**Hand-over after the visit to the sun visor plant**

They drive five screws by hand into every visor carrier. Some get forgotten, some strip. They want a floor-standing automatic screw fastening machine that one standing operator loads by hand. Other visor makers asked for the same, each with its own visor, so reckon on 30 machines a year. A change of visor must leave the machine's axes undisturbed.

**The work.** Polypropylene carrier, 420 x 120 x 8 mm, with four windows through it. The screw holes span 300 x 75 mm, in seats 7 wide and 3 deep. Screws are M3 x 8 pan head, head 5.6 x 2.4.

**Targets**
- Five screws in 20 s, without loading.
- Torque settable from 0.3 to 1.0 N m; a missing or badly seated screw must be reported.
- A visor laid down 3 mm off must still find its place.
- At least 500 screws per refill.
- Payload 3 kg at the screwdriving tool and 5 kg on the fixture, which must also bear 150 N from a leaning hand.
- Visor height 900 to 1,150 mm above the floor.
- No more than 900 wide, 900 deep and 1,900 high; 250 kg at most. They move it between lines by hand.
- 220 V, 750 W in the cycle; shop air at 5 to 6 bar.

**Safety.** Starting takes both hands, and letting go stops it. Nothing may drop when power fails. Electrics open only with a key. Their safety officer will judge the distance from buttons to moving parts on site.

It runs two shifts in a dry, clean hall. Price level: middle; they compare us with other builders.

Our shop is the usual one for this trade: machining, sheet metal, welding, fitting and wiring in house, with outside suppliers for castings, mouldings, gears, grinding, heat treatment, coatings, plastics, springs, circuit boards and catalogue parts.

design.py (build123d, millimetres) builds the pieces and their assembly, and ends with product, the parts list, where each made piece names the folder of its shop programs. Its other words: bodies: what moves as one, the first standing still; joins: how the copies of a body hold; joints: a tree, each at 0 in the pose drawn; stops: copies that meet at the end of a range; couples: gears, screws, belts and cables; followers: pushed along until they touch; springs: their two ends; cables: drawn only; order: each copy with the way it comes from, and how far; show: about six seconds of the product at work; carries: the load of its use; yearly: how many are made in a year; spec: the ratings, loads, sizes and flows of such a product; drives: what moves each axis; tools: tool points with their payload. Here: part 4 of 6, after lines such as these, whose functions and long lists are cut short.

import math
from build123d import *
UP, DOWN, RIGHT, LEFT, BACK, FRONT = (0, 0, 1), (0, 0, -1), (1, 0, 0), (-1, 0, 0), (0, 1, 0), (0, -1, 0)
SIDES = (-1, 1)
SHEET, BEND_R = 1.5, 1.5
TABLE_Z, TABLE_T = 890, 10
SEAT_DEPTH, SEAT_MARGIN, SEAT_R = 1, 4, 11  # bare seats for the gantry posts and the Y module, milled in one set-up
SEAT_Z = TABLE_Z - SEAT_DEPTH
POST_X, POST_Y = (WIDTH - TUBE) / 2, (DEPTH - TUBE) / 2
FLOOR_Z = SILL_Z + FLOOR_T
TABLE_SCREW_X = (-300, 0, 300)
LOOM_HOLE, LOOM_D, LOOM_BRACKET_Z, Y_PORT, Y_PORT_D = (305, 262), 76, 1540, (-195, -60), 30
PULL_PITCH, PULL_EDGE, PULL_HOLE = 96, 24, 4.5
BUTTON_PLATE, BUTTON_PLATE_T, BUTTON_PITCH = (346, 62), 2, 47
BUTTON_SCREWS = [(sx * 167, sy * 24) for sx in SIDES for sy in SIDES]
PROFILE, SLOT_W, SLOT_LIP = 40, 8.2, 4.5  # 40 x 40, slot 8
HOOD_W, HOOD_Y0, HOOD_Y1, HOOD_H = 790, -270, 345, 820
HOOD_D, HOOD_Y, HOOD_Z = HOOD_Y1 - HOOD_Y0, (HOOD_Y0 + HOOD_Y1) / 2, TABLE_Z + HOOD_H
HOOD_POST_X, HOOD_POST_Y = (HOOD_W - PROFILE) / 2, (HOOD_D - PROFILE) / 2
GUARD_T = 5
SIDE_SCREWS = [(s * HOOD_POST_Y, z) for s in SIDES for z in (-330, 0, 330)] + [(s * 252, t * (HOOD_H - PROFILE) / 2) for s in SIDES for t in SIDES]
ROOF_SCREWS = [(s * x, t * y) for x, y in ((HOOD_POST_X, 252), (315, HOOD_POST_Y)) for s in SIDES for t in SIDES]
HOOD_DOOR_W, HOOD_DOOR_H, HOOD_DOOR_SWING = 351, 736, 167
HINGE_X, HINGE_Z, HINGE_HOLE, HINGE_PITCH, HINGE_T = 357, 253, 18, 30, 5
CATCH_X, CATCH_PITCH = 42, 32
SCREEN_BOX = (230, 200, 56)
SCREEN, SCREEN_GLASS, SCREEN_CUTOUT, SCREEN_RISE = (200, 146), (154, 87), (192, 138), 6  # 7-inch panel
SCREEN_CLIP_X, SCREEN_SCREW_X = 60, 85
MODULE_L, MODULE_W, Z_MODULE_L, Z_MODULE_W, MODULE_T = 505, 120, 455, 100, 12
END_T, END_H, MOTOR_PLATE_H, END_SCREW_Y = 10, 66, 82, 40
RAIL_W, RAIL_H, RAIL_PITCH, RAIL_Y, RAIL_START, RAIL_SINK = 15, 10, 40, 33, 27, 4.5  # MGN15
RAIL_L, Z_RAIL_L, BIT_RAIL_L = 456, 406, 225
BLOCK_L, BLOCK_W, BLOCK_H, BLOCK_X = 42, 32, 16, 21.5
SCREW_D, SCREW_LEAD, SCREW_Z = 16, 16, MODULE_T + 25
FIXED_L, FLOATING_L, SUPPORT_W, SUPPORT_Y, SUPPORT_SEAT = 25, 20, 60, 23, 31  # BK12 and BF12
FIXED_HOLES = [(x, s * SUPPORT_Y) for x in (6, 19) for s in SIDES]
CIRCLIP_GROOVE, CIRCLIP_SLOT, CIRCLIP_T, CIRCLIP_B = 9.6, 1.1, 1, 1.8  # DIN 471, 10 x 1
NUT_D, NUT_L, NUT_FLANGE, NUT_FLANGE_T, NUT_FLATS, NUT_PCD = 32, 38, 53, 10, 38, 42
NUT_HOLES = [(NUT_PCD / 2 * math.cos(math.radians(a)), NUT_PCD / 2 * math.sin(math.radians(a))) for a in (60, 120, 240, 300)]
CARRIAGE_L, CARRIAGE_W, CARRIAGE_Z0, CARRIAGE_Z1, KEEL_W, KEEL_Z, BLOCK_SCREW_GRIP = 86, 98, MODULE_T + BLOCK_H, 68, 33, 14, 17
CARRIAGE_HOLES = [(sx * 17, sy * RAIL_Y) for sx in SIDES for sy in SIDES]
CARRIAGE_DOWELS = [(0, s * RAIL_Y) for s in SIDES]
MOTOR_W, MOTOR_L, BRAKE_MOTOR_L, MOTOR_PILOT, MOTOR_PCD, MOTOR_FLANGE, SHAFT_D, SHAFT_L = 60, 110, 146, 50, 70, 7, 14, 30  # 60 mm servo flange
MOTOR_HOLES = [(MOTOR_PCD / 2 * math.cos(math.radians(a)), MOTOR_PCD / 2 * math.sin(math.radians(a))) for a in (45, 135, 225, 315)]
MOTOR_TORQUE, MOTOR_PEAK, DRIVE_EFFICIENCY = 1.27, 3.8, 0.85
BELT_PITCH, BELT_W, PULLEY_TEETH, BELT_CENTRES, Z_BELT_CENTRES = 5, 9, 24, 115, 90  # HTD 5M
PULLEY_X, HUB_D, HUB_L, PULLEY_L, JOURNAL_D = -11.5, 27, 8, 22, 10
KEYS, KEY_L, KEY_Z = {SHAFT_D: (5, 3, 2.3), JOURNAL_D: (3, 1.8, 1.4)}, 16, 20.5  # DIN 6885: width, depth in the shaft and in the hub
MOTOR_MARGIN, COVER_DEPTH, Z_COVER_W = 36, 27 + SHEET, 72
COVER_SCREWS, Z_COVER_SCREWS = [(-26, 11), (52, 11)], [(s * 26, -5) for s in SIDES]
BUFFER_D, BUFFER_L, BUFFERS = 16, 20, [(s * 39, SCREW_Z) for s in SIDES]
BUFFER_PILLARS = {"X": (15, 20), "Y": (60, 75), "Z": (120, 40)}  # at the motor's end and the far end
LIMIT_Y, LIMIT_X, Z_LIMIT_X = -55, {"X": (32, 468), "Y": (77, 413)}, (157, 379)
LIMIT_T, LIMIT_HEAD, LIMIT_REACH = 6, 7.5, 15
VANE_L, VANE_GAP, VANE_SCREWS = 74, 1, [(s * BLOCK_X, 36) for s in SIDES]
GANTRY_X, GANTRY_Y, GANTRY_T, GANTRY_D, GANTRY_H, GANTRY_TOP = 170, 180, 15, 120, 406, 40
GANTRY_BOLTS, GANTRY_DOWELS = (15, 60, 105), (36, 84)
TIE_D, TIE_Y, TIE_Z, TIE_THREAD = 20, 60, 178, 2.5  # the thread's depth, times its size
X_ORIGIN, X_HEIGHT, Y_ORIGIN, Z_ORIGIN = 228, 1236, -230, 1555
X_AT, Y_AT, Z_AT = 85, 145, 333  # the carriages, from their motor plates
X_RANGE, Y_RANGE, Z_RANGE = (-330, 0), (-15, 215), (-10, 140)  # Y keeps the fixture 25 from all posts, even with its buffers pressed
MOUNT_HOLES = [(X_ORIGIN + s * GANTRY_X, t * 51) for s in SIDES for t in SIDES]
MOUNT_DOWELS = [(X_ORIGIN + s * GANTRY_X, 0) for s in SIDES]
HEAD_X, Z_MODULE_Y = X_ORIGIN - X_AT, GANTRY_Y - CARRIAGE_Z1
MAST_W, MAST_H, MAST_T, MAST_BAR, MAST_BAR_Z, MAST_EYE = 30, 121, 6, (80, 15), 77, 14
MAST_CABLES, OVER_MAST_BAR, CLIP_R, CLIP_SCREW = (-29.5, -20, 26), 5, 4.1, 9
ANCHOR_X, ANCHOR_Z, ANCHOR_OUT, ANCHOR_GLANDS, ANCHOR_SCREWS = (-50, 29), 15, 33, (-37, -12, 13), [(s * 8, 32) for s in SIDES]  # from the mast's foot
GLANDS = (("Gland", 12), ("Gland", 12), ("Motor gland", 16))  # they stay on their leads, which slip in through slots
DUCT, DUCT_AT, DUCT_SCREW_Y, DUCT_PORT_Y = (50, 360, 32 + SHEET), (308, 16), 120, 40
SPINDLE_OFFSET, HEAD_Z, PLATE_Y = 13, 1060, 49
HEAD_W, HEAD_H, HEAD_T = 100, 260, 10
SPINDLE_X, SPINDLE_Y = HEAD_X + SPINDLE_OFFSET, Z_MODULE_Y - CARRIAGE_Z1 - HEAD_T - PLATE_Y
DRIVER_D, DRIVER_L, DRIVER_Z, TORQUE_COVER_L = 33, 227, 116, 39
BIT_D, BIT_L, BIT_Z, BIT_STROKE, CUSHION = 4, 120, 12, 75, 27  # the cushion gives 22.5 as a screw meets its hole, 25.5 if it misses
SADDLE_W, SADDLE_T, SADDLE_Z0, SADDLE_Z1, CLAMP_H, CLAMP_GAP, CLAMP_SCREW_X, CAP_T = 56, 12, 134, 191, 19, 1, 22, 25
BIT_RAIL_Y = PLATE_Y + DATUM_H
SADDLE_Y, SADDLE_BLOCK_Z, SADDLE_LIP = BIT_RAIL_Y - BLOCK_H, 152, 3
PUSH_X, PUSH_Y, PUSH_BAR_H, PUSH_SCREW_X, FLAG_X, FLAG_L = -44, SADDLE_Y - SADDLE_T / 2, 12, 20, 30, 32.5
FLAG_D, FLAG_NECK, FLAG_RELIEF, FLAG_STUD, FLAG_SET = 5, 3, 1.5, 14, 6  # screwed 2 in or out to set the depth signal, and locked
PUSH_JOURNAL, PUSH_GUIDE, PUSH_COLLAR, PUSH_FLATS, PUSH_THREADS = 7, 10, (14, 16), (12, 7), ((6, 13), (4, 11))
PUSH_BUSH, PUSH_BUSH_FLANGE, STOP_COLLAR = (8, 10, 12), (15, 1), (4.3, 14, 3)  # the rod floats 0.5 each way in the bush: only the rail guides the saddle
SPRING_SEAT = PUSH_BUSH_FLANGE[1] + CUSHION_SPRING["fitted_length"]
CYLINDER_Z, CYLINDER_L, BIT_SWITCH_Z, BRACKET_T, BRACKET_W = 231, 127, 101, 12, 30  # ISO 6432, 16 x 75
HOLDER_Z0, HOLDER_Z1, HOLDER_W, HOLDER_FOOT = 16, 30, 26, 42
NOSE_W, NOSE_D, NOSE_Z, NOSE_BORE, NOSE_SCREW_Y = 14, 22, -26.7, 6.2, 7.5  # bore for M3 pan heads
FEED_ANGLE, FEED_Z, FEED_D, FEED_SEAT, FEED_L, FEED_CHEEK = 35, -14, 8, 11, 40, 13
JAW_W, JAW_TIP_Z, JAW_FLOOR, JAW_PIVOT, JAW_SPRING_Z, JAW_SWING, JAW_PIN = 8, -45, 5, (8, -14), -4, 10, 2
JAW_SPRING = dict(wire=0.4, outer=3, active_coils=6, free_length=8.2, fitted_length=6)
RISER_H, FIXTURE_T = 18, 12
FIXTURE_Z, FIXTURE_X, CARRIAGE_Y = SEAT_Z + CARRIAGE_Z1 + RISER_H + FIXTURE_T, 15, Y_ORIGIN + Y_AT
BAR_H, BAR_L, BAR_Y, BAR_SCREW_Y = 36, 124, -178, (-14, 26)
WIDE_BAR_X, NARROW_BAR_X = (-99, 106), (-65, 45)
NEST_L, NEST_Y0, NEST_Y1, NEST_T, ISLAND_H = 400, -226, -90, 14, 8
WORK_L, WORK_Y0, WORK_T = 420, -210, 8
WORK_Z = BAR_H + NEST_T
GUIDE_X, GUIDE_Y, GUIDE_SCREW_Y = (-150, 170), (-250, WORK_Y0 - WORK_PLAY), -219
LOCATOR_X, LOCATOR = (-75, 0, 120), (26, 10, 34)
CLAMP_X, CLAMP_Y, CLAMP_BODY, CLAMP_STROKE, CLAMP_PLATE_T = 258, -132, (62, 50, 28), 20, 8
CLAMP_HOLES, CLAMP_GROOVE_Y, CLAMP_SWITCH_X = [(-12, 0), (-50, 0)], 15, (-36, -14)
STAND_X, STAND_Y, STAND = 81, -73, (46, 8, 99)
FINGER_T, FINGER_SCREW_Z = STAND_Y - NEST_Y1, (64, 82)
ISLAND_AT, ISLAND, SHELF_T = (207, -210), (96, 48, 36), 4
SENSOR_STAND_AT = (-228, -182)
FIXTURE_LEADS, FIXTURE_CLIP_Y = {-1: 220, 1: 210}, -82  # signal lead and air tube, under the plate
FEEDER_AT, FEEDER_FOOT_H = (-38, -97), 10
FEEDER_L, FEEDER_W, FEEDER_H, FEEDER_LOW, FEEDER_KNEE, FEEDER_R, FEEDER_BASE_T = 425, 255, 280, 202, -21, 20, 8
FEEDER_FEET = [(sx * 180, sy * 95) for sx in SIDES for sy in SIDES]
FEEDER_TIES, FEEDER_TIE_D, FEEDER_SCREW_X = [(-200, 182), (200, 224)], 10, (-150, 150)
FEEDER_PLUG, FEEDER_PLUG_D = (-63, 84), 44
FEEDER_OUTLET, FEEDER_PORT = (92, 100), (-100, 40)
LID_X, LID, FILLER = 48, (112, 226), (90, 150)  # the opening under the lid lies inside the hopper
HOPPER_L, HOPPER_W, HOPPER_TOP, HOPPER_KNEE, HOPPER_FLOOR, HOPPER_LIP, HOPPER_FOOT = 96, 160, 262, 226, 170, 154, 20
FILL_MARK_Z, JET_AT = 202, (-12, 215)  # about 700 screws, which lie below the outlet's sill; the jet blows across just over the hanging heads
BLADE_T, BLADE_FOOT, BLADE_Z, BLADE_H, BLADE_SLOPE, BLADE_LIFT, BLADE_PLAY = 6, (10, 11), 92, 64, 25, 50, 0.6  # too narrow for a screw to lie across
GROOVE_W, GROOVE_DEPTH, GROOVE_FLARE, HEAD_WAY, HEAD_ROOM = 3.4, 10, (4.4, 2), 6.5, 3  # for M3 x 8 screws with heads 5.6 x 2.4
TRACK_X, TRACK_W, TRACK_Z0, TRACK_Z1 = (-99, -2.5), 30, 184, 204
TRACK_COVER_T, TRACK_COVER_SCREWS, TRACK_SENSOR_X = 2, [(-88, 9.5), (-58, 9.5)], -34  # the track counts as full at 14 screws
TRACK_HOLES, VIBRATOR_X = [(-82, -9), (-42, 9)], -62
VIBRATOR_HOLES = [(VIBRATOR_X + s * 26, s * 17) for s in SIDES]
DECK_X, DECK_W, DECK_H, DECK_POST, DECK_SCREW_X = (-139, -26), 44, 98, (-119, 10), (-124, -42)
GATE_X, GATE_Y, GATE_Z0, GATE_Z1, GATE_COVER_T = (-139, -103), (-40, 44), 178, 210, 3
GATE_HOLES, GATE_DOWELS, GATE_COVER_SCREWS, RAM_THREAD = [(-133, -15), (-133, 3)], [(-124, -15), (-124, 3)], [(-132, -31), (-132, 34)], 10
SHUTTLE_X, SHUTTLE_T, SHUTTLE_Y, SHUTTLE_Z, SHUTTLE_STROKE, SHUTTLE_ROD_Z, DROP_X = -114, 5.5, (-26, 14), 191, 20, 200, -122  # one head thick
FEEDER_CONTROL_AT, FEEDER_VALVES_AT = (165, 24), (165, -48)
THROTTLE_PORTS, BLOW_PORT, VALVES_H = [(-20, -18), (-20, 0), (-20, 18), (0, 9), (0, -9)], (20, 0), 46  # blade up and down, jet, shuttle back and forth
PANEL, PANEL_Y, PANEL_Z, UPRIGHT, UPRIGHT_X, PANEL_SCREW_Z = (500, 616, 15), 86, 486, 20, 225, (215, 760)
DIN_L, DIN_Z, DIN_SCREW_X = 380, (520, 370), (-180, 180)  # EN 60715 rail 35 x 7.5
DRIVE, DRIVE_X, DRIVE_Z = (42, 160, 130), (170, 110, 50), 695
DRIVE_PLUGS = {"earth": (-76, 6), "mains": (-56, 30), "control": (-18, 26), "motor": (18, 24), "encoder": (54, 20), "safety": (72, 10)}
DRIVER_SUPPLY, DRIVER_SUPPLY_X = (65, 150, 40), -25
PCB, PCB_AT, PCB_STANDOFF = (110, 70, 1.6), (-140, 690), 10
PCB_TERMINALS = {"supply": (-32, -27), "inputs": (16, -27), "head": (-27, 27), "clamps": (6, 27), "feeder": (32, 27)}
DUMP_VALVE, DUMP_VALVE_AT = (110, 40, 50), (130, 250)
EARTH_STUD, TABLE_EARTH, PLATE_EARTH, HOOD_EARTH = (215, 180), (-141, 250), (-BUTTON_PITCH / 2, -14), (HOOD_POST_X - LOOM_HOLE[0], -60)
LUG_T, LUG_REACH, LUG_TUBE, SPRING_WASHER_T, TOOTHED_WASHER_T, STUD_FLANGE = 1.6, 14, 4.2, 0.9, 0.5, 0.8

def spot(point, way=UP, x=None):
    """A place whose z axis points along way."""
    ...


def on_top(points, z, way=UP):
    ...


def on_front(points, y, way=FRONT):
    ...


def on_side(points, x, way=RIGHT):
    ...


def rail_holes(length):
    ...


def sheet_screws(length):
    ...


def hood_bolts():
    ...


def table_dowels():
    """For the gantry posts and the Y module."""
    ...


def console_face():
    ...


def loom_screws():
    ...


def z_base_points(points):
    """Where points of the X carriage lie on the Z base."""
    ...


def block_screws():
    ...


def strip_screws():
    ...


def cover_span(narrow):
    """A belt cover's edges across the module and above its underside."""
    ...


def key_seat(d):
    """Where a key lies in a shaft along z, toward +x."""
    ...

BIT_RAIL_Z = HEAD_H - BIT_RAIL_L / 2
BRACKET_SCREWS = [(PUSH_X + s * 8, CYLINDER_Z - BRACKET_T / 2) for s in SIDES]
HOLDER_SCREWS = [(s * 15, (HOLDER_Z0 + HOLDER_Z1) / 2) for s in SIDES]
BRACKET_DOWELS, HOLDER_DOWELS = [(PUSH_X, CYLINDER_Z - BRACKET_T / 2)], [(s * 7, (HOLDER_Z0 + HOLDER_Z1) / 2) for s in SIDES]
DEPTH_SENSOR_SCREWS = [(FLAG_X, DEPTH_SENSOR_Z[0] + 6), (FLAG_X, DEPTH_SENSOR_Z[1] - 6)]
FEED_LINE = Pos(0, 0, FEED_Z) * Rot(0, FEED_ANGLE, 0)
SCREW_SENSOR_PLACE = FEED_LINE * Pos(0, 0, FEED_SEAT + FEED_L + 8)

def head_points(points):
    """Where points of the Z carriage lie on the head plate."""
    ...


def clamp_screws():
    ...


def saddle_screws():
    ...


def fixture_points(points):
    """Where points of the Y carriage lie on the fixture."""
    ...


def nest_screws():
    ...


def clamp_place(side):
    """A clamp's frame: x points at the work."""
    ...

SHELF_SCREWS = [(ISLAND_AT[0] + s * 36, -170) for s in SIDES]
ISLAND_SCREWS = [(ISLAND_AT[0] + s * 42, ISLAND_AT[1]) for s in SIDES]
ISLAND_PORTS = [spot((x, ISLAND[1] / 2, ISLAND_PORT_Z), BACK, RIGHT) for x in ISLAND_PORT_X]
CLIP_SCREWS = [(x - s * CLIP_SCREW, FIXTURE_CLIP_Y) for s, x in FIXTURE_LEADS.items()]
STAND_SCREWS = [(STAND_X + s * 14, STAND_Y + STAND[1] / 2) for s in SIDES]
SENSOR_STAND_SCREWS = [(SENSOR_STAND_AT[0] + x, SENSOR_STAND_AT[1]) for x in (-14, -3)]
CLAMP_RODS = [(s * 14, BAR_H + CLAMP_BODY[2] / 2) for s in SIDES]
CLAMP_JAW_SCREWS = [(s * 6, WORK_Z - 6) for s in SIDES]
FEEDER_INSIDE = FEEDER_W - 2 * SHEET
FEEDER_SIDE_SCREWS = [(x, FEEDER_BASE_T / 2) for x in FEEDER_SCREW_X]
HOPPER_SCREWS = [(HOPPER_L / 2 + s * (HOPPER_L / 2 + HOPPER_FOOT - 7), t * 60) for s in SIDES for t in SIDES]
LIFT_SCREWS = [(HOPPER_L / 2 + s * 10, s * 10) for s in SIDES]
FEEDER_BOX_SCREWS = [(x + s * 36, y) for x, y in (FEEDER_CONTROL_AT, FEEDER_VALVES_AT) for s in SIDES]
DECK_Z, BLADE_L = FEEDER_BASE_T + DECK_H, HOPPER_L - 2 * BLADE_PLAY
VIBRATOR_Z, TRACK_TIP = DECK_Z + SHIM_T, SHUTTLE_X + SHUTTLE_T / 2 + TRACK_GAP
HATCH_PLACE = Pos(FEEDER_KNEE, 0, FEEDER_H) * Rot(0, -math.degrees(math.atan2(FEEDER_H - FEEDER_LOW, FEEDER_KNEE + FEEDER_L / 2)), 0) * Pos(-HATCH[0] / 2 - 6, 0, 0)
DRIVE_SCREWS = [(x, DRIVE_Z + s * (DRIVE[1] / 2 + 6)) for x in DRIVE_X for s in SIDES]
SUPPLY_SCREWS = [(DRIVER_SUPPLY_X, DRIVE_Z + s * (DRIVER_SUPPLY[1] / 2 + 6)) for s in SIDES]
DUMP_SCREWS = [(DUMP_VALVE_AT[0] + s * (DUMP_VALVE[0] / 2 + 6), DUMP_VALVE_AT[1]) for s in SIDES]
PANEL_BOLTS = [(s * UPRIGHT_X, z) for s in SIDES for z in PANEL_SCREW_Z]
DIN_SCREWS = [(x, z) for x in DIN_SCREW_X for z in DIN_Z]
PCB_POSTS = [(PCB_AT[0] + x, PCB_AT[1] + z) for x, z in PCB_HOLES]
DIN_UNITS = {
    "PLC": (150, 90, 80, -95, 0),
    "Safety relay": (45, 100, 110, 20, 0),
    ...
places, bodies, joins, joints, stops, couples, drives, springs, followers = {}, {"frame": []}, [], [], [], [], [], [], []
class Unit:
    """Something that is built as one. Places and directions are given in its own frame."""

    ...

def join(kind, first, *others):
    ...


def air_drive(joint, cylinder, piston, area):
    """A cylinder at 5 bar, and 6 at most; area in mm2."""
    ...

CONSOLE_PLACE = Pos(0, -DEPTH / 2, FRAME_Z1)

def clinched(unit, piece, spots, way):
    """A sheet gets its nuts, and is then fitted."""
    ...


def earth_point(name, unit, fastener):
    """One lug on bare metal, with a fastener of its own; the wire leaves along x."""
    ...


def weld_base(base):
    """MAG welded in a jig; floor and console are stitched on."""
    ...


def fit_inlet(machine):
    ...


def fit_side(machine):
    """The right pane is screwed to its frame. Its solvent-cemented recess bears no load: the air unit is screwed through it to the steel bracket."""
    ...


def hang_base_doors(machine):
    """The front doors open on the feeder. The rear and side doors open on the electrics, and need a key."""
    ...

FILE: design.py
def build_module(axis, module, moves, at):
    """A ball screw module with its motor folded back, built up on what carries it."""
    narrow = axis == "Z"
    own = "Z " if narrow else "Module "
    length, width, rail = (Z_MODULE_L, Z_MODULE_W, Z_RAIL_L) if narrow else (MODULE_L, MODULE_W, RAIL_L)
    motor_at = (0, SCREW_Z - Z_BELT_CENTRES) if narrow else (BELT_CENTRES, SCREW_Z)
    screw_body, rotor_body = f"{axis} screw", f"{axis} rotor"
    module.one(own + "base")
    if narrow:
        module.drive_in("Cap screw M5x16", on_top(z_base_points(CARRIAGE_HOLES), MODULE_T - 6))
    else:
        module.drive_in("Cap screw M6x20" if axis == "X" else "Cap screw M6x16", on_top(MOUNT_HOLES, MODULE_T - 6.5))
    module.put(own + "rail", [Pos(RAIL_START + rail / 2, s * RAIL_Y, MODULE_T) for s in SIDES])
    module.drive_in("Cap screw M3x12", on_top([(RAIL_START + rail / 2 + x, s * RAIL_Y) for x in rail_holes(rail) for s in SIDES], MODULE_T + RAIL_H - RAIL_SINK))
    for t in SIDES:
        module.step([module.copy(own + piece, Pos(at + t * BLOCK_X, s * RAIL_Y, MODULE_T), moves) for s in SIDES for piece in ("block", "wipers")], RIGHT, length - at + 60)

    def along(x, y=0, z=SCREW_Z):
        return spot((x, y, z), LEFT, UP)

    train = module.aside(f"{axis} screw set")
    screw, nut = train.step([train.copy(own + "ball screw", along(0), screw_body), train.copy(own + "ball nut", spot((at + CARRIAGE_L / 2, 0, SCREW_Z), RIGHT, BACK), moves)])
    carriage = train.one("Carriage", Pos(at, 0, 0), LEFT, at + 100, moves)
    train.step([train.copy("Fixed support", Pos(0, 0, MODULE_T)), train.copy("Fixed bearing outer", along(FIXED_L - 4.5)), train.copy("Fixed bearing inner", along(FIXED_L), screw_body)], LEFT, 80)
    train.one("Lock nut", along(0), LEFT, 50, screw_body)
    train.step([train.copy("Floating support", Pos(length - FLOATING_L, 0, MODULE_T)), train.copy("Floating bearing outer", along(length - 6)), train.copy("Floating bearing inner", along(length - 6), screw_body)], RIGHT, 30)
    join("snap", train.one("Shaft circlip", along(length - 6 + CIRCLIP_SLOT), RIGHT, 20, screw_body), screw)
    module.mount(train)
    module.drive_in("Cap screw M6x40", on_top(FIXED_HOLES + [(length - FLOATING_L / 2, s * SUPPORT_Y) for s in SIDES], MODULE_T + SUPPORT_SEAT))
    module.drive_in("Cap screw M3x20", on_top([(at + x, y) for x, y in block_screws()], CARRIAGE_Z0 + BLOCK_SCREW_GRIP), moves, 50)
    for y, z in NUT_HOLES:  # last, when the nut has centred itself on the screw
        seat = spot((at + CARRIAGE_L / 2 + NUT_FLANGE_T, y, SCREW_Z + z), RIGHT)
        module.one("Button screw M4x20", seat, body=moves, path=[(24, 0, 0), (0, math.copysign(4, y), 0), (0, 0, 80)])
    join("press", carriage, *module.drive_in("Dowel 4x32" if axis == "Y" else "Dowel 4x12", on_top([(at + x, y) for x, y in CARRIAGE_DOWELS], CARRIAGE_Z1 - 7), moves))

    ends = [(s * END_SCREW_Y, MODULE_T / 2) for s in SIDES]
    for end, piece, x, s, pillar in zip(("motor", "far"), (own + "motor plate", f"{axis} end plate"), (0, length), SIDES, BUFFER_PILLARS[axis]):
        plate = module.aside(f"{axis} {end} end")
        plate.one(piece, Pos(min(x, x + s * END_T), 0, 0))
        plate.drive_in(f"Buffer pillar M5x{pillar}", on_side(BUFFERS, x, (-s, 0, 0)), travel=20)
        plate.drive_in("Buffer", on_side(BUFFERS, x - s * pillar, (-s, 0, 0)))
        module.mount(plate, path=[(3 if s > 0 else -COVER_DEPTH, 0, 0), (0, 0, 2 * SEAT_DEPTH), (s * (pillar + 60), 0, 0)])
    module.drive_in("Cap screw M5x16", on_side(ends, -4.5, LEFT) + on_side(ends, length + 4.5))
    kind = "Brake servo" if narrow else "Servo"
    motor, rotor = module.step([module.copy(kind + " motor", spot((0, *motor_at), LEFT, DOWN if narrow else BACK)), module.copy(kind + " rotor", along(0, *motor_at), rotor_body)], RIGHT, 40)
    bolts = [(motor_at[0] + y, motor_at[1] + z) for y, z in MOTOR_HOLES]
    for bolt in bolts:
        module.drive_in("Cap screw M5x25", on_side([bolt], MOTOR_FLANGE))
    module.drive_in("Washer M5", on_side(bolts, -END_T, LEFT))
    module.drive_in("Locking nut M5", on_side(bolts, -END_T - 1, LEFT))

    for piece, shaft, body, d, place in (("Screw key", screw, screw_body, JOURNAL_D, along(0)), ("Motor key", rotor, rotor_body, SHAFT_D, along(0, *motor_at))):
        join("press", module.one(piece, place * key_seat(d), travel=15, body=body), shaft)
    stage = module.aside(f"{axis} belt stage")
    wheels = [stage.copy("Screw pulley", along(PULLEY_X), screw_body), stage.copy("Motor pulley", along(PULLEY_X, *motor_at), rotor_body)]
    stage.step(wheels)
    belt = stage.copy(own + "belt", spot((PULLEY_X - (HUB_L + PULLEY_L) / 2, 0, SCREW_Z), LEFT, DOWN if narrow else BACK))
    stage.steps.append({"put": [belt], "in_place": "wound"})  # the endless belt is laid over both pulleys
    for body, d, place in ((screw_body, JOURNAL_D, along(PULLEY_X)), (rotor_body, SHAFT_D, along(PULLEY_X, *motor_at))):
        w, sunk, _ = KEYS[d]  # one set screw bears on the key, the other on the shaft
        stage.drive_in("Set screw M4x6", [place * Rot(0, 0, a) * spot((d / 2 + proud + 6, 0, HUB_L / 2), RIGHT) for a, proud in ((0, w - sunk), (90, 0))], body)
    module.mount(stage, LEFT, 40)

    screws = Z_COVER_SCREWS if narrow else COVER_SCREWS
    (y0, y1), (z0, z1) = cover_span(narrow)
    module.drive_in("Cover pillar", on_side(screws, -END_T, LEFT))
    module.one(own + "belt cover", spot((-END_T - COVER_DEPTH, (y0 + y1) / 2, (z0 + z1) / 2), RIGHT, BACK), path=[(-3, 0, 0), (0, 0, 2 * SEAT_DEPTH), (-60, 0, 0)])
    module.drive_in("Button screw M4x8", on_side(screws, -END_T - COVER_DEPTH, LEFT))
    if not narrow:
        module.put("Limit switch", [spot((x, LIMIT_Y, MODULE_T), UP, way) for x, way in zip(LIMIT_X[axis], (RIGHT, LEFT))])
        module.drive_in("Button screw M3x12", on_top([(x, LIMIT_Y) for x in LIMIT_X[axis]], MODULE_T + LIMIT_T))
        module.one("Limit vane", Pos(at, 0, 0), FRONT, 20, moves)
        module.drive_in("Button screw M3x8", on_front([(at + x, z) for x, z in VANE_SCREWS], -CARRIAGE_W / 2 - SHEET), moves)

    way = {"X": LEFT, "Y": RIGHT, "Z": LEFT}[axis]
    span, speed = {"X": (X_RANGE, 800), "Y": (Y_RANGE, 800), "Z": (Z_RANGE, 300)}[axis]
    # The controller moves Y only with the head raised, and lowers the head only over a taught hole.
    module.joint(axis, "slide", moves, (at, 0, SCREW_Z), way, span, **({"after": {"Z": 90}} if axis == "Y" else {}))
    module.joint(screw_body, "hinge", screw_body, (FIXED_L / 2, 0, SCREW_Z), way)
    module.joint(rotor_body, "hinge", rotor_body, (0, *motor_at), way)
    couples.append({"follows": screw_body, "drive": axis, "ratio": -360 / SCREW_LEAD, "between": [screw, nut], "unit": True})
    couples.append({"follows": rotor_body, "drive": screw_body, "between": wheels[::-1], "belt": belt})
    newtons = 2000 * math.pi / SCREW_LEAD * DRIVE_EFFICIENCY
    drives.append({"joint": axis, "by": [motor, rotor], "rated": round(MOTOR_TORQUE * newtons, -1), "peak": round(MOTOR_PEAK * newtons, -1), "speed": speed, "brake": narrow})
    close_module(axis, module)


def close_module(axis, module):
    """The side sheets; on Z the limit switches look through the left one at the guide blocks."""
    length, width = (Z_MODULE_L, Z_MODULE_W) if axis == "Z" else (MODULE_L, MODULE_W)
    for s in SIDES:
        if axis == "Z":
            module.one("Z left sheet" if s < 0 else "Z right sheet", Pos(0, s * (width + SHEET) / 2 + SHEET / 2, 0), (0, s, 0), 20)
        else:
            module.one(f"{axis} side sheet", spot((length / 2, s * width / 2, 0), UP, (-s, 0, 0)), path=[(0, 0, MOTOR_PLATE_H + 2), (-300, 0, 0)])  # over the motor plate; Y's pass under the tie bar
        module.drive_in("Button screw M3x8", on_front(sheet_screws(length), s * (width / 2 + SHEET), (0, s, 0)))
    if axis == "Z":
        module.put("Limit switch", [spot((x, -width / 2 - SHEET - LIMIT_T, MODULE_T / 2), BACK, UP) for x in Z_LIMIT_X], FRONT)
        module.drive_in("Button screw M3x12", on_front([(x, MODULE_T / 2) for x in Z_LIMIT_X], -width / 2 - SHEET - LIMIT_T))


X_PLACE = spot((X_ORIGIN, GANTRY_Y, X_HEIGHT), FRONT, LEFT)
Y_PLACE = spot((0, Y_ORIGIN, SEAT_Z), UP, BACK)
Z_PLACE = spot((HEAD_X, Z_MODULE_Y, Z_ORIGIN), FRONT, DOWN)
HEAD_PLACE = Pos(SPINDLE_X, SPINDLE_Y, HEAD_Z)
FEEDER_PLACE = Pos(*FEEDER_AT, FLOOR_Z + FEEDER_FOOT_H)
MAST_Y = Z_MODULE_Y - SCREW_Z + Z_BELT_CENTRES + MOTOR_MARGIN


def build_table(machine):
    table, underside = machine.aside("table", Pos(0, 0, SEAT_Z)), SEAT_DEPTH - TABLE_T
    plate = table.one("Table", Pos(0, 0, underside))
    join("press", plate, *table.drive_in("Dowel 5x20", on_top(table_dowels(), -11)))
    earth_point("table", table.within(spot((*TABLE_EARTH, underside), DOWN, FRONT)), "Button screw M4x8")
    for s, (_, y) in zip(SIDES, MOUNT_DOWELS):
        post = table.one("Gantry post", Pos(s * GANTRY_X, GANTRY_Y, 0))
        join("press", post, *table.drive_in("Dowel 5x20", on_front([(s * GANTRY_X, X_HEIGHT - SEAT_Z - y)], GANTRY_Y + 11)))
    table.drive_in("Cap screw M8x25", on_top([(s * GANTRY_X, GANTRY_Y + y) for s in SIDES for y in GANTRY_BOLTS], underside, DOWN))
    table.one("Tie bar", spot((0, GANTRY_Y + TIE_Y, TIE_Z), RIGHT), FRONT, 90)
    table.drive_in("Cap screw M8x30", [spot((s * (GANTRY_X + GANTRY_T / 2), GANTRY_Y + TIE_Y, TIE_Z), (s, 0, 0)) for s in SIDES])
    join("snap", table.one("Table grommet", Pos(*LOOM_HOLE, SEAT_DEPTH)), plate)
    join("snap", plate, *table.put("Port grommet", on_top([Y_PORT, (DUCT_AT[0], DUCT_AT[1] + DUCT_PORT_Y)], SEAT_DEPTH)))
    machine.mount(table)
    machine.drive_in("Sunk screw M6x20", on_top([(x, s * POST_Y) for x in TABLE_SCREW_X for s in SIDES], TABLE_Z))
    pillars = [(DUCT_AT[0], DUCT_AT[1] + s * DUCT_SCREW_Y) for s in SIDES]
    machine.drive_in("Duct pillar", on_top(pillars, TABLE_Z))
    duct = machine.one("Duct", spot((*DUCT_AT, TABLE_Z + DUCT[2]), DOWN, LEFT))
    machine.drive_in("Button screw M4x8", on_top(pillars, TABLE_Z + DUCT[2]))
    join("snap", machine.one("Twin grommet", Pos(DUCT_AT[0], DUCT_AT[1] + DUCT_PORT_Y, TABLE_Z + DUCT[2])), duct)


def build_axes(machine):
    for axis, place, moves, at in (("Y", Y_PLACE, "fixture", Y_AT), ("X", X_PLACE, "X carriage", X_AT)):
        build_module(axis, machine.within(place), moves, at)
    here = machine.within(Z_PLACE, "X carriage")
    build_module("Z", here, "head", Z_AT)
    here.one("Head valve", Pos(-END_T, 0, 0), FRONT)
    here.drive_in("Cap screw M3x25", on_front([(-END_T / 2, z) for z in (-62, -32)], -Z_MODULE_W / 2 - 18))
    mast = machine.within(spot((HEAD_X, MAST_Y, Z_ORIGIN), BACK, LEFT), "X carriage")
    plate = mast.one("Mast")
    join("snap", mast.one("Mast grommet", Pos(0, MAST_H - MAST_W / 2, MAST_T)), plate)
    mast.drive_in("Cap screw M4x12", on_top([(s * 9, END_T / 2) for s in SIDES], MAST_T))
    behind = machine.within(Pos(HEAD_X, MAST_Y + MAST_T, Z_ORIGIN), "X carriage")
    for clip in behind.put("Edge clip", [Pos(x, -MAST_T / 2, MAST_BAR_Z + MAST_BAR[1] / 2) for x in MAST_CABLES]):
        join("clamp", clip, plate)
    earth_point("Z module", behind.within(spot((ANCHOR_GLANDS[0], -MAST_T, END_T / 2), BACK, DOWN)), "Button screw M4x8")
    behind.one("Cable anchor", way=BACK)
    behind.drive_in("Washer M4", on_front(ANCHOR_SCREWS, SHEET, BACK))
    behind.drive_in("Button screw M4x8", on_front(ANCHOR_SCREWS, SHEET + 0.8, BACK))
    for x, (gland, _) in zip(ANCHOR_GLANDS, GLANDS):
        behind.drive_in(gland, on_top([(x, ANCHOR_OUT)], ANCHOR_Z + SHEET))
        behind.drive_in(gland + " nut", on_top([(x, ANCHOR_OUT)], ANCHOR_Z, DOWN))


def fit_feed_tube(unit, body, seat):
    """The hose butts against the tube inside the joiner."""
    pipe = unit.drive_in("Feed tube", [seat])[0]
    join("glue", body, pipe)  # retaining compound
    joiner = unit.drive_in("Hose joiner", [seat * Pos(0, 0, FEED_L)])[0]
    join("press", joiner, pipe)  # stretched on, and squeezed by its spring band
    return joiner


def build_head(machine):
    head = machine.within(HEAD_PLACE, "head")
    nose = head.aside("nose")
    body = nose.one("Nose")
    joiner = fit_feed_tube(nose, body, FEED_LINE * Pos(0, 0, FEED_SEAT))
    join("clamp", nose.drive_in("Screw sensor", [SCREW_SENSOR_PLACE])[0], joiner)
    for s, turn, name in ((1, 0, "rear jaw"), (-1, 180, "front jaw")):
        side = nose.within(Rot(0, 0, turn))
        spring = side.drive_in("Jaw spring", on_front([(0, JAW_SPRING_Z)], JAW_FLOOR - 1, BACK))[0]
        jaw = side.one("Nose jaw", way=BACK, travel=20, body=name)
        join("press", body, *nose.drive_in("Jaw pin", on_side([(s * JAW_PIVOT[0], JAW_PIVOT[1])], FEED_CHEEK, LEFT), travel=30))
        side.joint(name, "hinge", name, (0, *JAW_PIVOT), RIGHT, (0, JAW_SWING))
        springs.append({"copy": spring, "from": ["head", side.point(0, JAW_FLOOR - 1, JAW_SPRING_Z)], "to": [name, side.point(0, JAW_FLOOR - 1 + JAW_SPRING["fitted_length"], JAW_SPRING_Z)]})
        followers.append({"joint": name, "between": [jaw, "Bit-1"], "toward": -1})

    plate = head.aside("head plate")
    plate.one("Head plate")
    plate.one("Bit rail", spot((0, BIT_RAIL_Y, BIT_RAIL_Z), FRONT, UP), FRONT)
    plate.drive_in("Cap screw M3x12", on_front([(0, BIT_RAIL_Z + z) for z in rail_holes(BIT_RAIL_L)], BIT_RAIL_Y - RAIL_H + RAIL_SINK))
    for piece, dowels in (("Nose holder", HOLDER_DOWELS), ("Cylinder bracket", BRACKET_DOWELS)):
        bench = plate.aside(f"{piece} with dowels")
        join("press", bench.one(piece), *bench.drive_in("Dowel 4x12", on_front(dowels, PLATE_Y - 7, BACK)))
        plate.mount(bench, FRONT, 60)
    plate.one("Depth sensor", way=FRONT)
    plate.drive_in("Cap screw M4x12", on_front(BRACKET_SCREWS + HOLDER_SCREWS, PLATE_Y + HEAD_T - 4.5, BACK))
    plate.drive_in("Cap screw M3x12", on_front(DEPTH_SENSOR_SCREWS, PLATE_Y + HEAD_T - 4.5, BACK))
    join("press", plate.one("Bit bush", Pos(0, 0, HOLDER_Z0), travel=25), "Nose holder-1")  # with retaining compound
    plate.mount(nose, DOWN, 30)
    plate.drive_in("Cap screw M3x20", on_top([(0, s * NOSE_SCREW_Y) for s in SIDES], HOLDER_Z1))
    head.mount(plate, FRONT)
    head.drive_in("Cap screw M5x16", on_front(head_points(CARRIAGE_HOLES), PLATE_Y + 5))
    head.step([head.copy(piece, spot((0, BIT_RAIL_Y, SADDLE_BLOCK_Z), FRONT, UP), "saddle") for piece in ("Bit block", "Bit wipers")], UP, 150)

    slide = head.aside("saddle", body="saddle")
    saddle = slide.one("Saddle")
    bar = slide.one("Push bar", way=DOWN)
    slide.drive_in("Cap screw M4x16", on_top([(s * PUSH_SCREW_X, PUSH_Y) for s in SIDES], SADDLE_Z0 - PUSH_BAR_H + 4.5, DOWN))
    slide.drive_in("Nut M4", on_top([(FLAG_X, PUSH_Y)], SADDLE_Z0 - PUSH_BAR_H, DOWN))
    slide.one("Flag pin", Pos(FLAG_X, PUSH_Y, SADDLE_Z0 - PUSH_BAR_H - FLAG_SET), DOWN)
    pusher = slide.within(Pos(PUSH_X, PUSH_Y, SADDLE_Z0), "piston")
    bush = pusher.one("Push bush", body="saddle")
    join("press", bush, bar)
    spring = pusher.one("Cushion spring", Pos(0, 0, PUSH_BUSH_FLANGE[1]))
    rod = pusher.one("Push rod", travel=80)
    collar = pusher.drive_in("Stop collar", [spot((0, 0, -PUSH_BAR_H), DOWN)])[0]
    pusher.drive_in("Button screw M4x12", [spot((0, 0, -PUSH_BAR_H - STOP_COLLAR[2]), DOWN)])
    head.mount(slide, FRONT)
    head.drive_in("Cap screw M3x12", on_front(saddle_screws(), SADDLE_Y - SADDLE_T + 3.5), "saddle")
    line = head.within(Pos(PUSH_X, PUSH_Y, 0))
    line.one("Thin nut M6", Pos(0, 0, SADDLE_Z0 + SPRING_SEAT + PUSH_COLLAR[1]), FRONT, body="piston")
    line.one("Cylinder nut", Pos(0, 0, CYLINDER_Z - BRACKET_T - 5), FRONT)
    cylinder, _, piston = line.step([line.copy("Bit cylinder", Pos(0, 0, CYLINDER_Z)), line.copy("Bit switch", Pos(0, 0, CYLINDER_Z)), line.copy("Bit piston", Pos(0, 0, CYLINDER_Z), "piston")])
    tool = head.within(Pos(0, 0, DRIVER_Z), "saddle")
    bit = head.one("Bit", Pos(0, 0, BIT_Z), body="spindle", path=[(0, 0, 24), (0, -60, 0)])
    driver, _, spindle = tool.step([tool.copy("Screwdriver"), tool.copy("Torque cover"), tool.copy("Driver spindle", body="spindle")], path=[(0, 0, 25), (0, -60, 0)])
    join("snap", bit, spindle)  # the chuck's balls catch in the shank's groove
    cap = head.one("Clamp cap", way=FRONT, body="saddle")
    head.drive_in("Cap screw M4x30", on_front(clamp_screws(), 5 - CAP_T), "saddle")
    join("clamp", driver, saddle, cap)

    head.joint("bit stroke", "slide", "piston", (PUSH_X, PUSH_Y, CYLINDER_Z), DOWN, (0, BIT_STROKE))
    pusher.joint("cushion", "slide", "saddle", (0, 0, 0), UP, (0, CUSHION))
    tool.joint("spindle", "hinge", "spindle", (0, 0, 10), DOWN)
    stops.extend([{"joint": "cushion", "at": 0, "between": [bar, collar]}, {"joint": "cushion", "at": CUSHION, "between": [bush, rod]}])
    springs.append({"copy": spring, "from": ["saddle", pusher.point(0, 0, PUSH_BUSH_FLANGE[1])], "to": ["piston", pusher.point(0, 0, SPRING_SEAT)]})
    air_drive("bit stroke", cylinder, piston, math.pi * 8**2)
    drives.append({"joint": "spindle", "by": [driver, spindle], "rated": 0.55, "peak": 1.6, "speed": 6000})


def build_fixture(machine):
    on_carriage = machine.within(Pos(0, 0, FIXTURE_Z), "fixture")
    on_carriage.put("Riser", [spot((x, y, -FIXTURE_T - RISER_H), UP, BACK) for x, y in fixture_points(CARRIAGE_DOWELS)])
    strip = machine.within(Y_PLACE * Pos(0, 0, MOTOR_PLATE_H))
    strip.one("Top strip")
    strip.drive_in("Button screw M3x8", on_top(strip_screws(), SHEET))
    fixture = on_carriage.aside("fixture")
    fixture.one("Fixture plate")
    stand = fixture.within(Pos(STAND_X, STAND_Y, 0))
    stand.one("Finger stand")
    fixture.drive_in("Sunk screw M4x20", on_top(STAND_SCREWS, -FIXTURE_T, DOWN))
    fixture.put("Cable clip", [spot((x, FIXTURE_CLIP_Y, -FIXTURE_T), DOWN, (-s, 0, 0)) for s, x in FIXTURE_LEADS.items()], DOWN)
    fixture.drive_in("Button screw M4x10", on_top(CLIP_SCREWS, -FIXTURE_T - 2, DOWN))
    fixture.one("Valve shelf")
    fixture.drive_in("Cap screw M4x12", on_top(SHELF_SCREWS, SHELF_T))
    valves = fixture.aside("valve island", Pos(*ISLAND_AT, SHELF_T))
    valves.step([valves.copy(piece) for piece in ("Valve island", "Silencers")])
    valves.drive_in("Throttle", ISLAND_PORTS)
    fixture.mount(valves, travel=60)
    fixture.drive_in("Cap screw M4x20", on_top(ISLAND_SCREWS, SHELF_T + 12))
    fixture.drive_in("Nut M4", on_top(ISLAND_SCREWS, 0, DOWN))
    fixture.one("Sensor stand", Pos(*SENSOR_STAND_AT, 0))
    fixture.drive_in("Cap screw M4x16", on_top(SENSOR_STAND_SCREWS, 7.5))
    fixture.drive_in("Part sensor", on_side([(SENSOR_STAND_AT[1], WORK_Z + WORK_T / 2)], SENSOR_STAND_AT[0] + 6, LEFT))
    for s, name in zip(SIDES, ("left clamp", "right clamp")):
        clamp = fixture.within(clamp_place(s))
        clamp.one("Clamp riser")
        cylinder, slide = clamp.step([clamp.copy("Clamp cylinder"), clamp.copy("Clamp slide", body=name)])
        clamp.drive_in("Cap screw M5x65", on_top(CLAMP_HOLES, BAR_H + CLAMP_BODY[2] - 8))
        join("clamp", clamp.one("Clamp switch"), cylinder)  # by its own grub screw
        stops.append({"joint": name, "at": CLAMP_STROKE, "between": [clamp.one("Clamp jaw", body=name), "Sun visor-1"]})
        clamp.drive_in("Cap screw M4x16", on_side(CLAMP_JAW_SCREWS, CLAMP_X - WORK_L / 2 - CLAMP_STROKE - 7), name)
        clamp.joint(name, "slide", name, (0, *CLAMP_RODS[0]), RIGHT, (0, CLAMP_STROKE))
        air_drive(name, cylinder, slide, 2 * math.pi * 6**2)
    on_carriage.mount(fixture, path=[(0, 0, 12), (0, -300, 0)])
    on_carriage.drive_in("Sunk screw M5x40", on_top(fixture_points(CARRIAGE_HOLES), 0))
    on_carriage.put("Wide bar", [Pos(x, BAR_Y, 0) for x in WIDE_BAR_X])
    on_carriage.put("Narrow bar", [Pos(x, BAR_Y, 0) for x in NARROW_BAR_X])
    nest = on_carriage.aside("nest")
    bed = nest.one("Nest")
    nest.put("Locator", [Pos(x, NEST_Y1, BAR_H) for x in LOCATOR_X], BACK)
    nest.drive_in("Cap screw M4x20", on_front([(x + s * 6, BAR_H + NEST_T / 2) for x in LOCATOR_X for s in SIDES], NEST_Y1 + LOCATOR[1], BACK))
    nest.put("Front guide", [Pos(x, 0, 0) for x in GUIDE_X])
    nest.drive_in("Cap screw M4x20", on_top([(x, GUIDE_SCREW_Y) for x in GUIDE_X], WORK_Z + 9))
    on_carriage.mount(nest)
    on_carriage.drive_in("Cap screw M5x55", on_top(nest_screws(), WORK_Z - 5))
    join("rests", on_carriage.one("Sun visor", Pos(0, 0, WORK_Z)), bed)
    stand = on_carriage.within(Pos(STAND_X, STAND_Y, 0))
    stand.one("Back stop")
    stand.drive_in("Cap screw M4x16", on_front([(0, z) for z in FINGER_SCREW_Z], STAND[1], BACK))


def build_feeder(machine):
    feeder, t = machine.aside("feeder", FEEDER_PLACE), FEEDER_BASE_T
    feeder.one("Feeder base")
    feet = feeder.drive_in("Feeder foot", on_top(FEEDER_FEET, 0, DOWN))
    lift = feeder.within(Pos(HOPPER_L / 2, 0, 0))
    cylinder, piston = lift.step([lift.copy("Lift cylinder", Pos(0, 0, t)), lift.copy("Lift piston", Pos(0, 0, t), "blade")])
    feeder.drive_in("Cap screw M4x14", on_top(LIFT_SCREWS, 0, DOWN))
    deck = feeder.one("Feeder deck")
    join("press", deck, *feeder.drive_in("Dowel 4x12", on_top(GATE_DOWELS, GATE_Z0 - 7)))
    feeder.drive_in("Cap screw M4x20", on_top([(x, 0) for x in DECK_SCREW_X], 0, DOWN))
    lift.one("Thin nut M6", Pos(0, 0, BLADE_Z - 3), body="blade")  # sets and locks the blade's height
    lift.one("Lift blade", Pos(0, 0, BLADE_Z), body="blade")
    lift.joint("blade", "slide", "blade", (0, 0, BLADE_Z - 10), UP, (0, BLADE_LIFT))
    air_drive("blade", cylinder, piston, math.pi * 8**2)
    hopper = lift.aside("hopper")
    walls = hopper.step([hopper.copy(piece, Rot(0, 0, a) * Pos(-HOPPER_L / 2, 0, 0)) for piece, a in (("Hopper wall", 0), ("Hopper back", 180))])
    for a, way in ((0, BACK), (180, FRONT)):
        join("weld", hopper.one("Hopper chute", Rot(0, 0, a), way, 100), *walls)  # TIG
    feeder.mount(hopper, UP, 180)
    feeder.drive_in("Button screw M4x8", on_top(HOPPER_SCREWS, t + SHEET))
    feeder.one("Vibrator shim", Pos(0, 0, DECK_Z), travel=160)
    feeder.one("Vibrator", travel=160)
    feeder.drive_in("Button screw M4x16", on_top(VIBRATOR_HOLES, VIBRATOR_Z + 6))
    gate = feeder.aside("escapement")
    body = gate.one("Escapement")
    fit_feed_tube(gate, body, spot((DROP_X, SHUTTLE_STROKE, GATE_Z0 + 9), DOWN))
    shuttle = gate.one("Shuttle", body="shuttle")
    gate.one("Thin nut M3", spot((SHUTTLE_X, SHUTTLE_Y[0], SHUTTLE_ROD_Z), FRONT, UP), body="shuttle")  # sets the shuttle in line with the track
    ram = spot((SHUTTLE_X, GATE_Y[0], SHUTTLE_ROD_Z), FRONT)
    cylinder, piston = gate.step([gate.copy("Shuttle cylinder", ram), gate.copy("Shuttle piston", ram, "shuttle")], FRONT)
    stop = gate.drive_in("Set screw M4x16", on_front([(SHUTTLE_X, SHUTTLE_ROD_Z)], SHUTTLE_Y[1] + SHUTTLE_STROKE + 16, BACK))[0]  # sets it in line with the outlet
    gate.drive_in("Nut M4", on_front([(SHUTTLE_X, SHUTTLE_ROD_Z)], GATE_Y[1], BACK))
    stops.append({"joint": "shuttle", "at": SHUTTLE_STROKE, "between": [shuttle, stop]})
    gate.drive_in("Blow fitting", on_side([(SHUTTLE_STROKE, SHUTTLE_ROD_Z)], GATE_X[1]))
    gate.joint("shuttle", "slide", "shuttle", (SHUTTLE_X, GATE_Y[0], SHUTTLE_ROD_Z), BACK, (0, SHUTTLE_STROKE))
    air_drive("shuttle", cylinder, piston, math.pi * 3**2)
    feeder.mount(gate)
    feeder.drive_in("Cap screw M4x30", on_top(GATE_HOLES, GATE_Z1 - 10))
    feeder.one("Track", travel=90)
    feeder.drive_in("Cap screw M4x20", on_top(TRACK_HOLES, TRACK_Z1 - 6))
    feeder.drive_in("Clearing jet", [spot((-SHEET, *JET_AT), LEFT, BACK)])
    feeder.drive_in("Nut M5", on_side([JET_AT], 0))
    feeder.put("Track spacer", on_top(TRACK_COVER_SCREWS, TRACK_Z1))
    cover = feeder.within(Pos(0, 0, TRACK_Z1 + HEAD_ROOM))
    cover.one("Track cover")
    cover.drive_in("Thumb screw", on_top(TRACK_COVER_SCREWS, TRACK_COVER_T))
    cover.drive_in("Track sensor", on_top([(TRACK_SENSOR_X, 0)], TRACK_COVER_T))
    feeder.one("Escapement cover", Pos(0, 0, GATE_Z1))
    feeder.drive_in("Thumb screw", on_top(GATE_COVER_SCREWS, GATE_Z1 + GATE_COVER_T))
    feeder.one("Feeder control", Pos(*FEEDER_CONTROL_AT, t))
    feeder.one("Feeder valves", Pos(*FEEDER_VALVES_AT, t))
    feeder.drive_in("Button screw M4x8", on_top(FEEDER_BOX_SCREWS, t + 2))
    valves = feeder.within(Pos(*FEEDER_VALVES_AT, t))
    valves.drive_in("Throttle", on_top(THROTTLE_PORTS, VALVES_H))
    valves.drive_in("Blow regulator", on_top([BLOW_PORT], VALVES_H))
    case = feeder.aside("feeder case")
    shell = case.one("Feeder shell")
    join("weld", shell, case.one("Feeder side", Pos(0, FEEDER_W / 2, 0), BACK))  # TIG; the front side is only screwed on, but painted with the welded case
    case.put("Feeder tie", on_front(FEEDER_TIES, 0), FRONT, FEEDER_W + 10)
    case.drive_in("Button screw M4x8", on_front(FEEDER_TIES, FEEDER_W / 2, BACK))
    join("snap", case.drive_in("Twin grommet", [spot((FEEDER_L / 2, *FEEDER_PORT), RIGHT, UP)])[0], shell)
    feeder.mount(case, BACK, FEEDER_W + 10)
    feeder.one("Feeder side", Pos(0, -FEEDER_INSIDE / 2, 0), FRONT)
    feeder.drive_in("Button screw M4x8", on_front(FEEDER_TIES, -FEEDER_W / 2))
    for s, side in ((1, "Feeder side-1"), (-1, "Feeder side-2")):
        feeder.drive_in("Button screw M3x8", on_front(FEEDER_SIDE_SCREWS, s * FEEDER_W / 2, (0, s, 0)))
        join("snap", feeder.drive_in("Feeder plug", [spot((FEEDER_PLUG[0], s * FEEDER_W / 2, FEEDER_PLUG[1]), (0, s, 0), RIGHT)])[0], side)
    join("rests", feeder.one("Feeder lid", Pos(LID_X, 0, FEEDER_H)), shell)
    join("rests", feeder.within(HATCH_PLACE).one("Feeder hatch"), shell)
    machine.mount(feeder, path=[(0, 0, 10), (0, -450, 0)])
    for foot in feet:
        join("rests", foot, "Floor-1")


def on_board(x, z, out=0, across=LEFT):
    return spot((x, PANEL_Y + out, z), BACK, across)

def build_electrics(machine):
    board = machine.aside("electrical board")
    board.one("Electrical board", Pos(0, PANEL_Y, 0))
    board.put("DIN rail", [on_board(0, z) for z in DIN_Z], BACK)
    board.drive_in("Button screw M4x10", on_front(DIN_SCREWS, PANEL_Y + 1, BACK))
    for name, (*_, x, rail) in DIN_UNITS.items():
        join("snap", board.one(name, on_board(x, DIN_Z[rail]), BACK), f"DIN rail-{rail + 1}")
    board.put("Servo drive", [on_board(x, DRIVE_Z, across=UP) for x in DRIVE_X], BACK)
    board.one("Driver supply", on_board(DRIVER_SUPPLY_X, DRIVE_Z, across=UP), BACK)
    board.one("Dump valve", on_board(*DUMP_VALVE_AT), BACK)
    board.drive_in("Button screw M4x10", on_front(DRIVE_SCREWS + SUPPLY_SCREWS + DUMP_SCREWS, PANEL_Y + 2, BACK))
    board.drive_in("Board pillar", on_front(PCB_POSTS, PANEL_Y, BACK))
    board.one("Interface board", on_board(*PCB_AT, PCB_STANDOFF), BACK)
    board.drive_in("Button screw M3x6", on_front(PCB_POSTS, PANEL_Y + PCB_STANDOFF + PCB[2], BACK))
    machine.mount(board, FRONT, 620)
    machine.drive_in("Button screw M5x45", on_front(PANEL_BOLTS, PANEL_Y - PANEL[2]))
    machine.drive_in("Nut M5", on_front(PANEL_BOLTS, PANEL_Y + UPRIGHT, BACK))


CONTROLS = ("Start button", "Amber button", "Power switch", "Signal lamp", "Amber button", "Stop button", "Start button")


def fit_console(machine):
    face = machine.within(CONSOLE_PLACE * console_face())
    panel = face.aside("button plate")
    plate = panel.one("Button plate")
    join("weld", panel.one("Earth stud", spot((*PLATE_EARTH, 0), DOWN), DOWN), plate)  # capacitor discharge, which leaves the face unmarked
    earth_point("button plate", panel.within(spot((*PLATE_EARTH, -STUD_FLANGE), DOWN, BACK)), "Nut M4")
    for k, piece in enumerate(CONTROLS):
        x = (k - 3) * BUTTON_PITCH
        control = panel.one(piece, Pos(x, 0, BUTTON_PLATE_T))
        if piece == "Power switch":
            join("snap", control, plate)
        else:
            panel.drive_in("Lamp nut" if piece == "Signal lamp" else "Button nut", on_top([(x, 0)], 0, DOWN), travel=40)
    face.mount(panel)
    face.drive_in("Button screw M3x6", on_top(BUTTON_SCREWS, BUTTON_PLATE_T))


SCREEN_PLACE = spot((HOOD_W / 2 - PROFILE - SCREEN_BOX[0] / 2, HOOD_Y0, HOOD_Z - PROFILE - SCREEN_BOX[1] / 2), BACK, LEFT)


def build_hood(machine):
    hood = machine.within(Pos(0, HOOD_Y, TABLE_Z + HOOD_H / 2))
    frame, level = hood.aside("hood frame"), (HOOD_H - PROFILE) / 2
    frame.put("Hood post", [Pos(sx * HOOD_POST_X, sy * HOOD_POST_Y, 0) for sx in SIDES for sy in SIDES])
    rails = [("Hood cross rail", (0, s * HOOD_POST_Y, level)) for s in SIDES] + [("Hood rear sill", (0, HOOD_POST_Y, -level))]
    rails += [(piece, (s * HOOD_POST_X, 0, z)) for piece, z in (("Hood side rail", level), ("Hood side sill", -level)) for s in SIDES]
    for k, (piece, at) in enumerate(rails):  # the heads of a rail's end screws slide into the posts' slots
        rail = frame.aside(f"hood rail {k + 1}", spot(at, BACK, LEFT) if at[0] else spot(at, RIGHT, BACK))
        rail.one(piece)
        reach = (HOOD_POST_Y if at[0] else HOOD_POST_X) - PROFILE / 2 + SLOT_LIP
        rail.drive_in("Button screw M8x20", [spot((0, 0, s * reach), (0, 0, s)) for s in SIDES])
        frame.mount(rail, UP if at[2] > 0 else DOWN, 60)
    hood.mount(frame, UP, HOOD_H)
    for bolt in hood_bolts():
        machine.drive_in("Washer M8", on_top([bolt], TABLE_Z + PROFILE))
        machine.drive_in("Button screw M8x50", on_top([bolt], TABLE_Z + PROFILE + 1.6))
    loom = machine.within(Pos(*LOOM_HOLE, LOOM_BRACKET_Z))
    seats = [spot((x, HOOD_Y1 - PROFILE - LOOM_HOLE[1], z), FRONT, UP) for x, z in loom_screws()]
    earth = spot((HOOD_EARTH[0], HOOD_Y1 - PROFILE - LOOM_HOLE[1], HOOD_EARTH[1]), FRONT, DOWN)
    loom.slot_nuts(seats)
    loom.slot_nuts([earth], "Earth slot nut")
    bracket = loom.one("Loom bracket", way=FRONT)
    loom.drive_in("Button screw M5x12", [s * Pos(0, 0, SHEET) for s in seats])
    earth_point("hood", loom.within(earth * Pos(0, 0, SHEET)), "Button screw M4x12")
    join("snap", loom.one("Loom grommet"), bracket)

    (w, h, depth), screen = SCREEN_BOX, machine.within(SCREEN_PLACE)
    seats = [spot((s * SCREEN_SCREW_X, h / 2, PROFILE / 2), FRONT, RIGHT) for s in SIDES] + [spot((-w / 2, -60, PROFILE / 2), RIGHT, BACK)]
    screen.slot_nuts(seats)
    screen.one("Screen box", way=DOWN, travel=80)
    for seat in seats:
        screen.one("Button screw M5x12", seat * Pos(0, 0, SHEET), path=[tuple(Plane(seat).z_dir * 20), (0, 0, 80), (0, 300, 0)])
    panel, glass = screen.step([screen.copy(piece, Pos(0, SCREEN_RISE, 0)) for piece in ("Screen", "Screen glass")], DOWN)
    join("glue", glass, panel)  # bonded by the screen's maker
    for s in SIDES:
        for clip in screen.put("Screen clip", [spot((t * SCREEN_CLIP_X, SCREEN_RISE + s * (SCREEN_CUTOUT[1] - 1) / 2, 0), UP, (s, 0, 0)) for t in SIDES], path=[(0, s * 5, 0), (0, 0, 60)]):
            join("clamp", clip, panel)
    back = clinched(screen, "Screen back", on_front([(s * SCREEN_SCREW_X, depth - 11) for s in SIDES], 2 * SHEET - h / 2, BACK), UP)
    screen.drive_in("Button screw M3x6", on_front([(s * SCREEN_SCREW_X, depth - 11) for s in SIDES], -h / 2))
    join("snap", screen.one("Sheet grommet", Pos(-85, -50, depth), travel=20), back)

    for s, piece in zip(SIDES, ("Hood left side", "Hood right side")):
        side = hood.within(spot((s * HOOD_W / 2, 0, 0), (s, 0, 0), (0, s, 0)))
        side.slot_nuts([spot((y, z, 0), UP, BACK if abs(y) == HOOD_POST_Y else RIGHT) for y, z in SIDE_SCREWS])
        side.one(piece)
        side.drive_in("Button screw M5x16", on_top(SIDE_SCREWS, GUARD_T))
    roof = hood.within(Pos(0, 0, HOOD_H / 2))
    roof.slot_nuts([spot((x, y, 0), UP, BACK if abs(x) == HOOD_POST_X else RIGHT) for x, y in ROOF_SCREWS])
    roof.one("Roof")
    roof.drive_in("Button screw M5x16", on_top(ROOF_SCREWS, GUARD_T))

    for s, name in zip(SIDES, ("hood door left", "hood door right")):
        catch = hood.within(spot((s * CATCH_X, HOOD_POST_Y, level - PROFILE / 2), DOWN, LEFT))
        ears = [(t * CATCH_PITCH / 2, 0) for t in SIDES]
        catch.slot_nuts([Pos(x, y, 0) for x, y in ears])
        catch.one("Door catch")
        catch.drive_in("Button screw M5x12", on_top(ears, 2))
        edge = hood.within(spot((s * HINGE_X, HOOD_D / 2, 0), BACK, (-s, 0, 0)))
        rows = [t * HINGE_Z + u * HINGE_PITCH / 2 for t in SIDES for u in SIDES]
        edge.slot_nuts([spot((-HINGE_HOLE, y, 0), UP, BACK) for y in rows])
        door = edge.aside(name, body=name)
        pane = door.one("Hood door", Pos(0, 0, -GUARD_T))
        for t in SIDES:
            door.step([door.copy("Hinge fixed leaf", Pos(0, t * HINGE_Z, 0), "frame"), door.copy("Hinge door leaf", Pos(0, t * HINGE_Z, 0))])
        door.drive_in("Button screw M5x16", on_top([(HINGE_HOLE, y) for y in rows], HINGE_T))
        door.drive_in("Nut M5", on_top([(HINGE_HOLE, y) for y in rows], -GUARD_T, DOWN))
        door.drive_in("Door pull", on_top([(HINGE_X - PULL_EDGE, 0)], 0))
        door.drive_in("Nut M4", on_top([(HINGE_X - PULL_EDGE, 0)], -GUARD_T, DOWN))
        join("glue", door.one("Striker", Pos(HINGE_X - CATCH_X, s * (level - PROFILE / 2 - 10), -GUARD_T - 1), DOWN), pane)
        edge.mount(door)
        edge.drive_in("Button screw M5x16", on_top([(-HINGE_HOLE, y) for y in rows], HINGE_T))
        edge.joint(name, "hinge", name, (0, HINGE_Z, HINGE_T + 1), FRONT, (0, HOOD_DOOR_SWING), holds_by="hand")  # free when open, held shut by its catch's magnet


machine = Unit("machine")
for stage in (weld_base, fit_inlet, build_electrics, build_feeder, fit_side, hang_base_doors, build_table, build_axes, build_head, build_fixture, build_hood, fit_console):
    stage(machine)


# ---------------------------------------------------------------- cables, tubes and the screw hose

cables = []
POWER, SIGNAL, EARTH, AIR, HOSE = "black rubber", "#55585c plastic", "#7a9a20 plastic", "#6f86a8 plastic", "#c9cbc8 plastic"
CORES = ("#27408b plastic", "#8a2a20 plastic")
OVER_BOARD = 818


def cable(d, finish, *way, radius=None):
    """Lays a cable from corner to corner. A body's name says what carries the corners after it; from one body to the next it hangs free."""
    runs = [("frame", [])]
    for item in way:
        runs.append((item, [])) if isinstance(item, str) else runs[-1][1].append(Vector(*item))
    through = []
    for body, corners in (run for run in runs if run[1]):
        legs = [b - a for a, b in zip(corners, corners[1:])]
        marks = [(corners[0], legs[0])]
        for k, (corner, a, b) in enumerate(zip(corners[1:], legs, legs[1:])):
            room = min(a.length * (0.95 if k == 0 else 0.49), b.length * (0.95 if k == len(legs) - 2 else 0.49))
            back = min(room, (radius or 3.5 * d) * math.tan(math.radians(a.get_angle(b)) / 2))
            marks += [(corner - a.normalized() * back, a), (corner + b.normalized() * back, b)] if back > 0.2 else []
        through += [[body, [round(v, 1) for v in p], [round(v, 3) for v in w.normalized()]] for p, w in marks + [(corners[-1], legs[-1])]]
    cables.append({"d": d, "finish": finish, "through": through})


def terminal(unit, side, offset=0):
    """On a DIN rail unit's upper (1) or lower (-1) row."""
    _, h, depth, x, rail = DIN_UNITS[unit]
    return x + offset, PANEL_Y + depth - 20, DIN_Z[rail] + side * 3 * h / 8


def drive_plug(axis, plug, offset=0):
    return DRIVE_X["XYZ".index(axis)], PANEL_Y + DRIVE[2] + 12, DRIVE_Z + DRIVE_PLUGS[plug][0] + offset


def earth_terminal(side, k):
    return terminal("Earth bar", side, 12 * k - 36)


def supply_plug(k):
    return DRIVER_SUPPLY_X, PANEL_Y + DRIVER_SUPPLY[2] + 12, DRIVE_Z + 55 * k


def air_port(k):
    return DUMP_VALVE_AT[0] + 21 * k, PANEL_Y + DUMP_VALVE[2] + 10, DUMP_VALVE_AT[1]


def board_terminal(name, offset=0):
    x, y = PCB_TERMINALS[name]
    return PCB_AT[0] - x + offset, PANEL_Y + PCB_STANDOFF + PCB[2], PCB_AT[1] + y


def wire(d, finish, a, b, layer):
    """From one terminal on the electrical board to another, in a layer behind it."""
    square = min(abs(a[0] - b[0]), abs(a[2] - b[2])) > 8 * d
    cable(d, finish, a, (a[0], layer, a[2]), *[(b[0], layer, a[2])] * square, (b[0], layer, b[2]), b)


def pair(a, b, layer):
    """Both cores of a 24 V circuit."""
    for s, finish in zip(SIDES, CORES):
        wire(2, finish, (a[0] + s, *a[1:]), (b[0] + s, *b[1:]), layer + 1.5 * s)
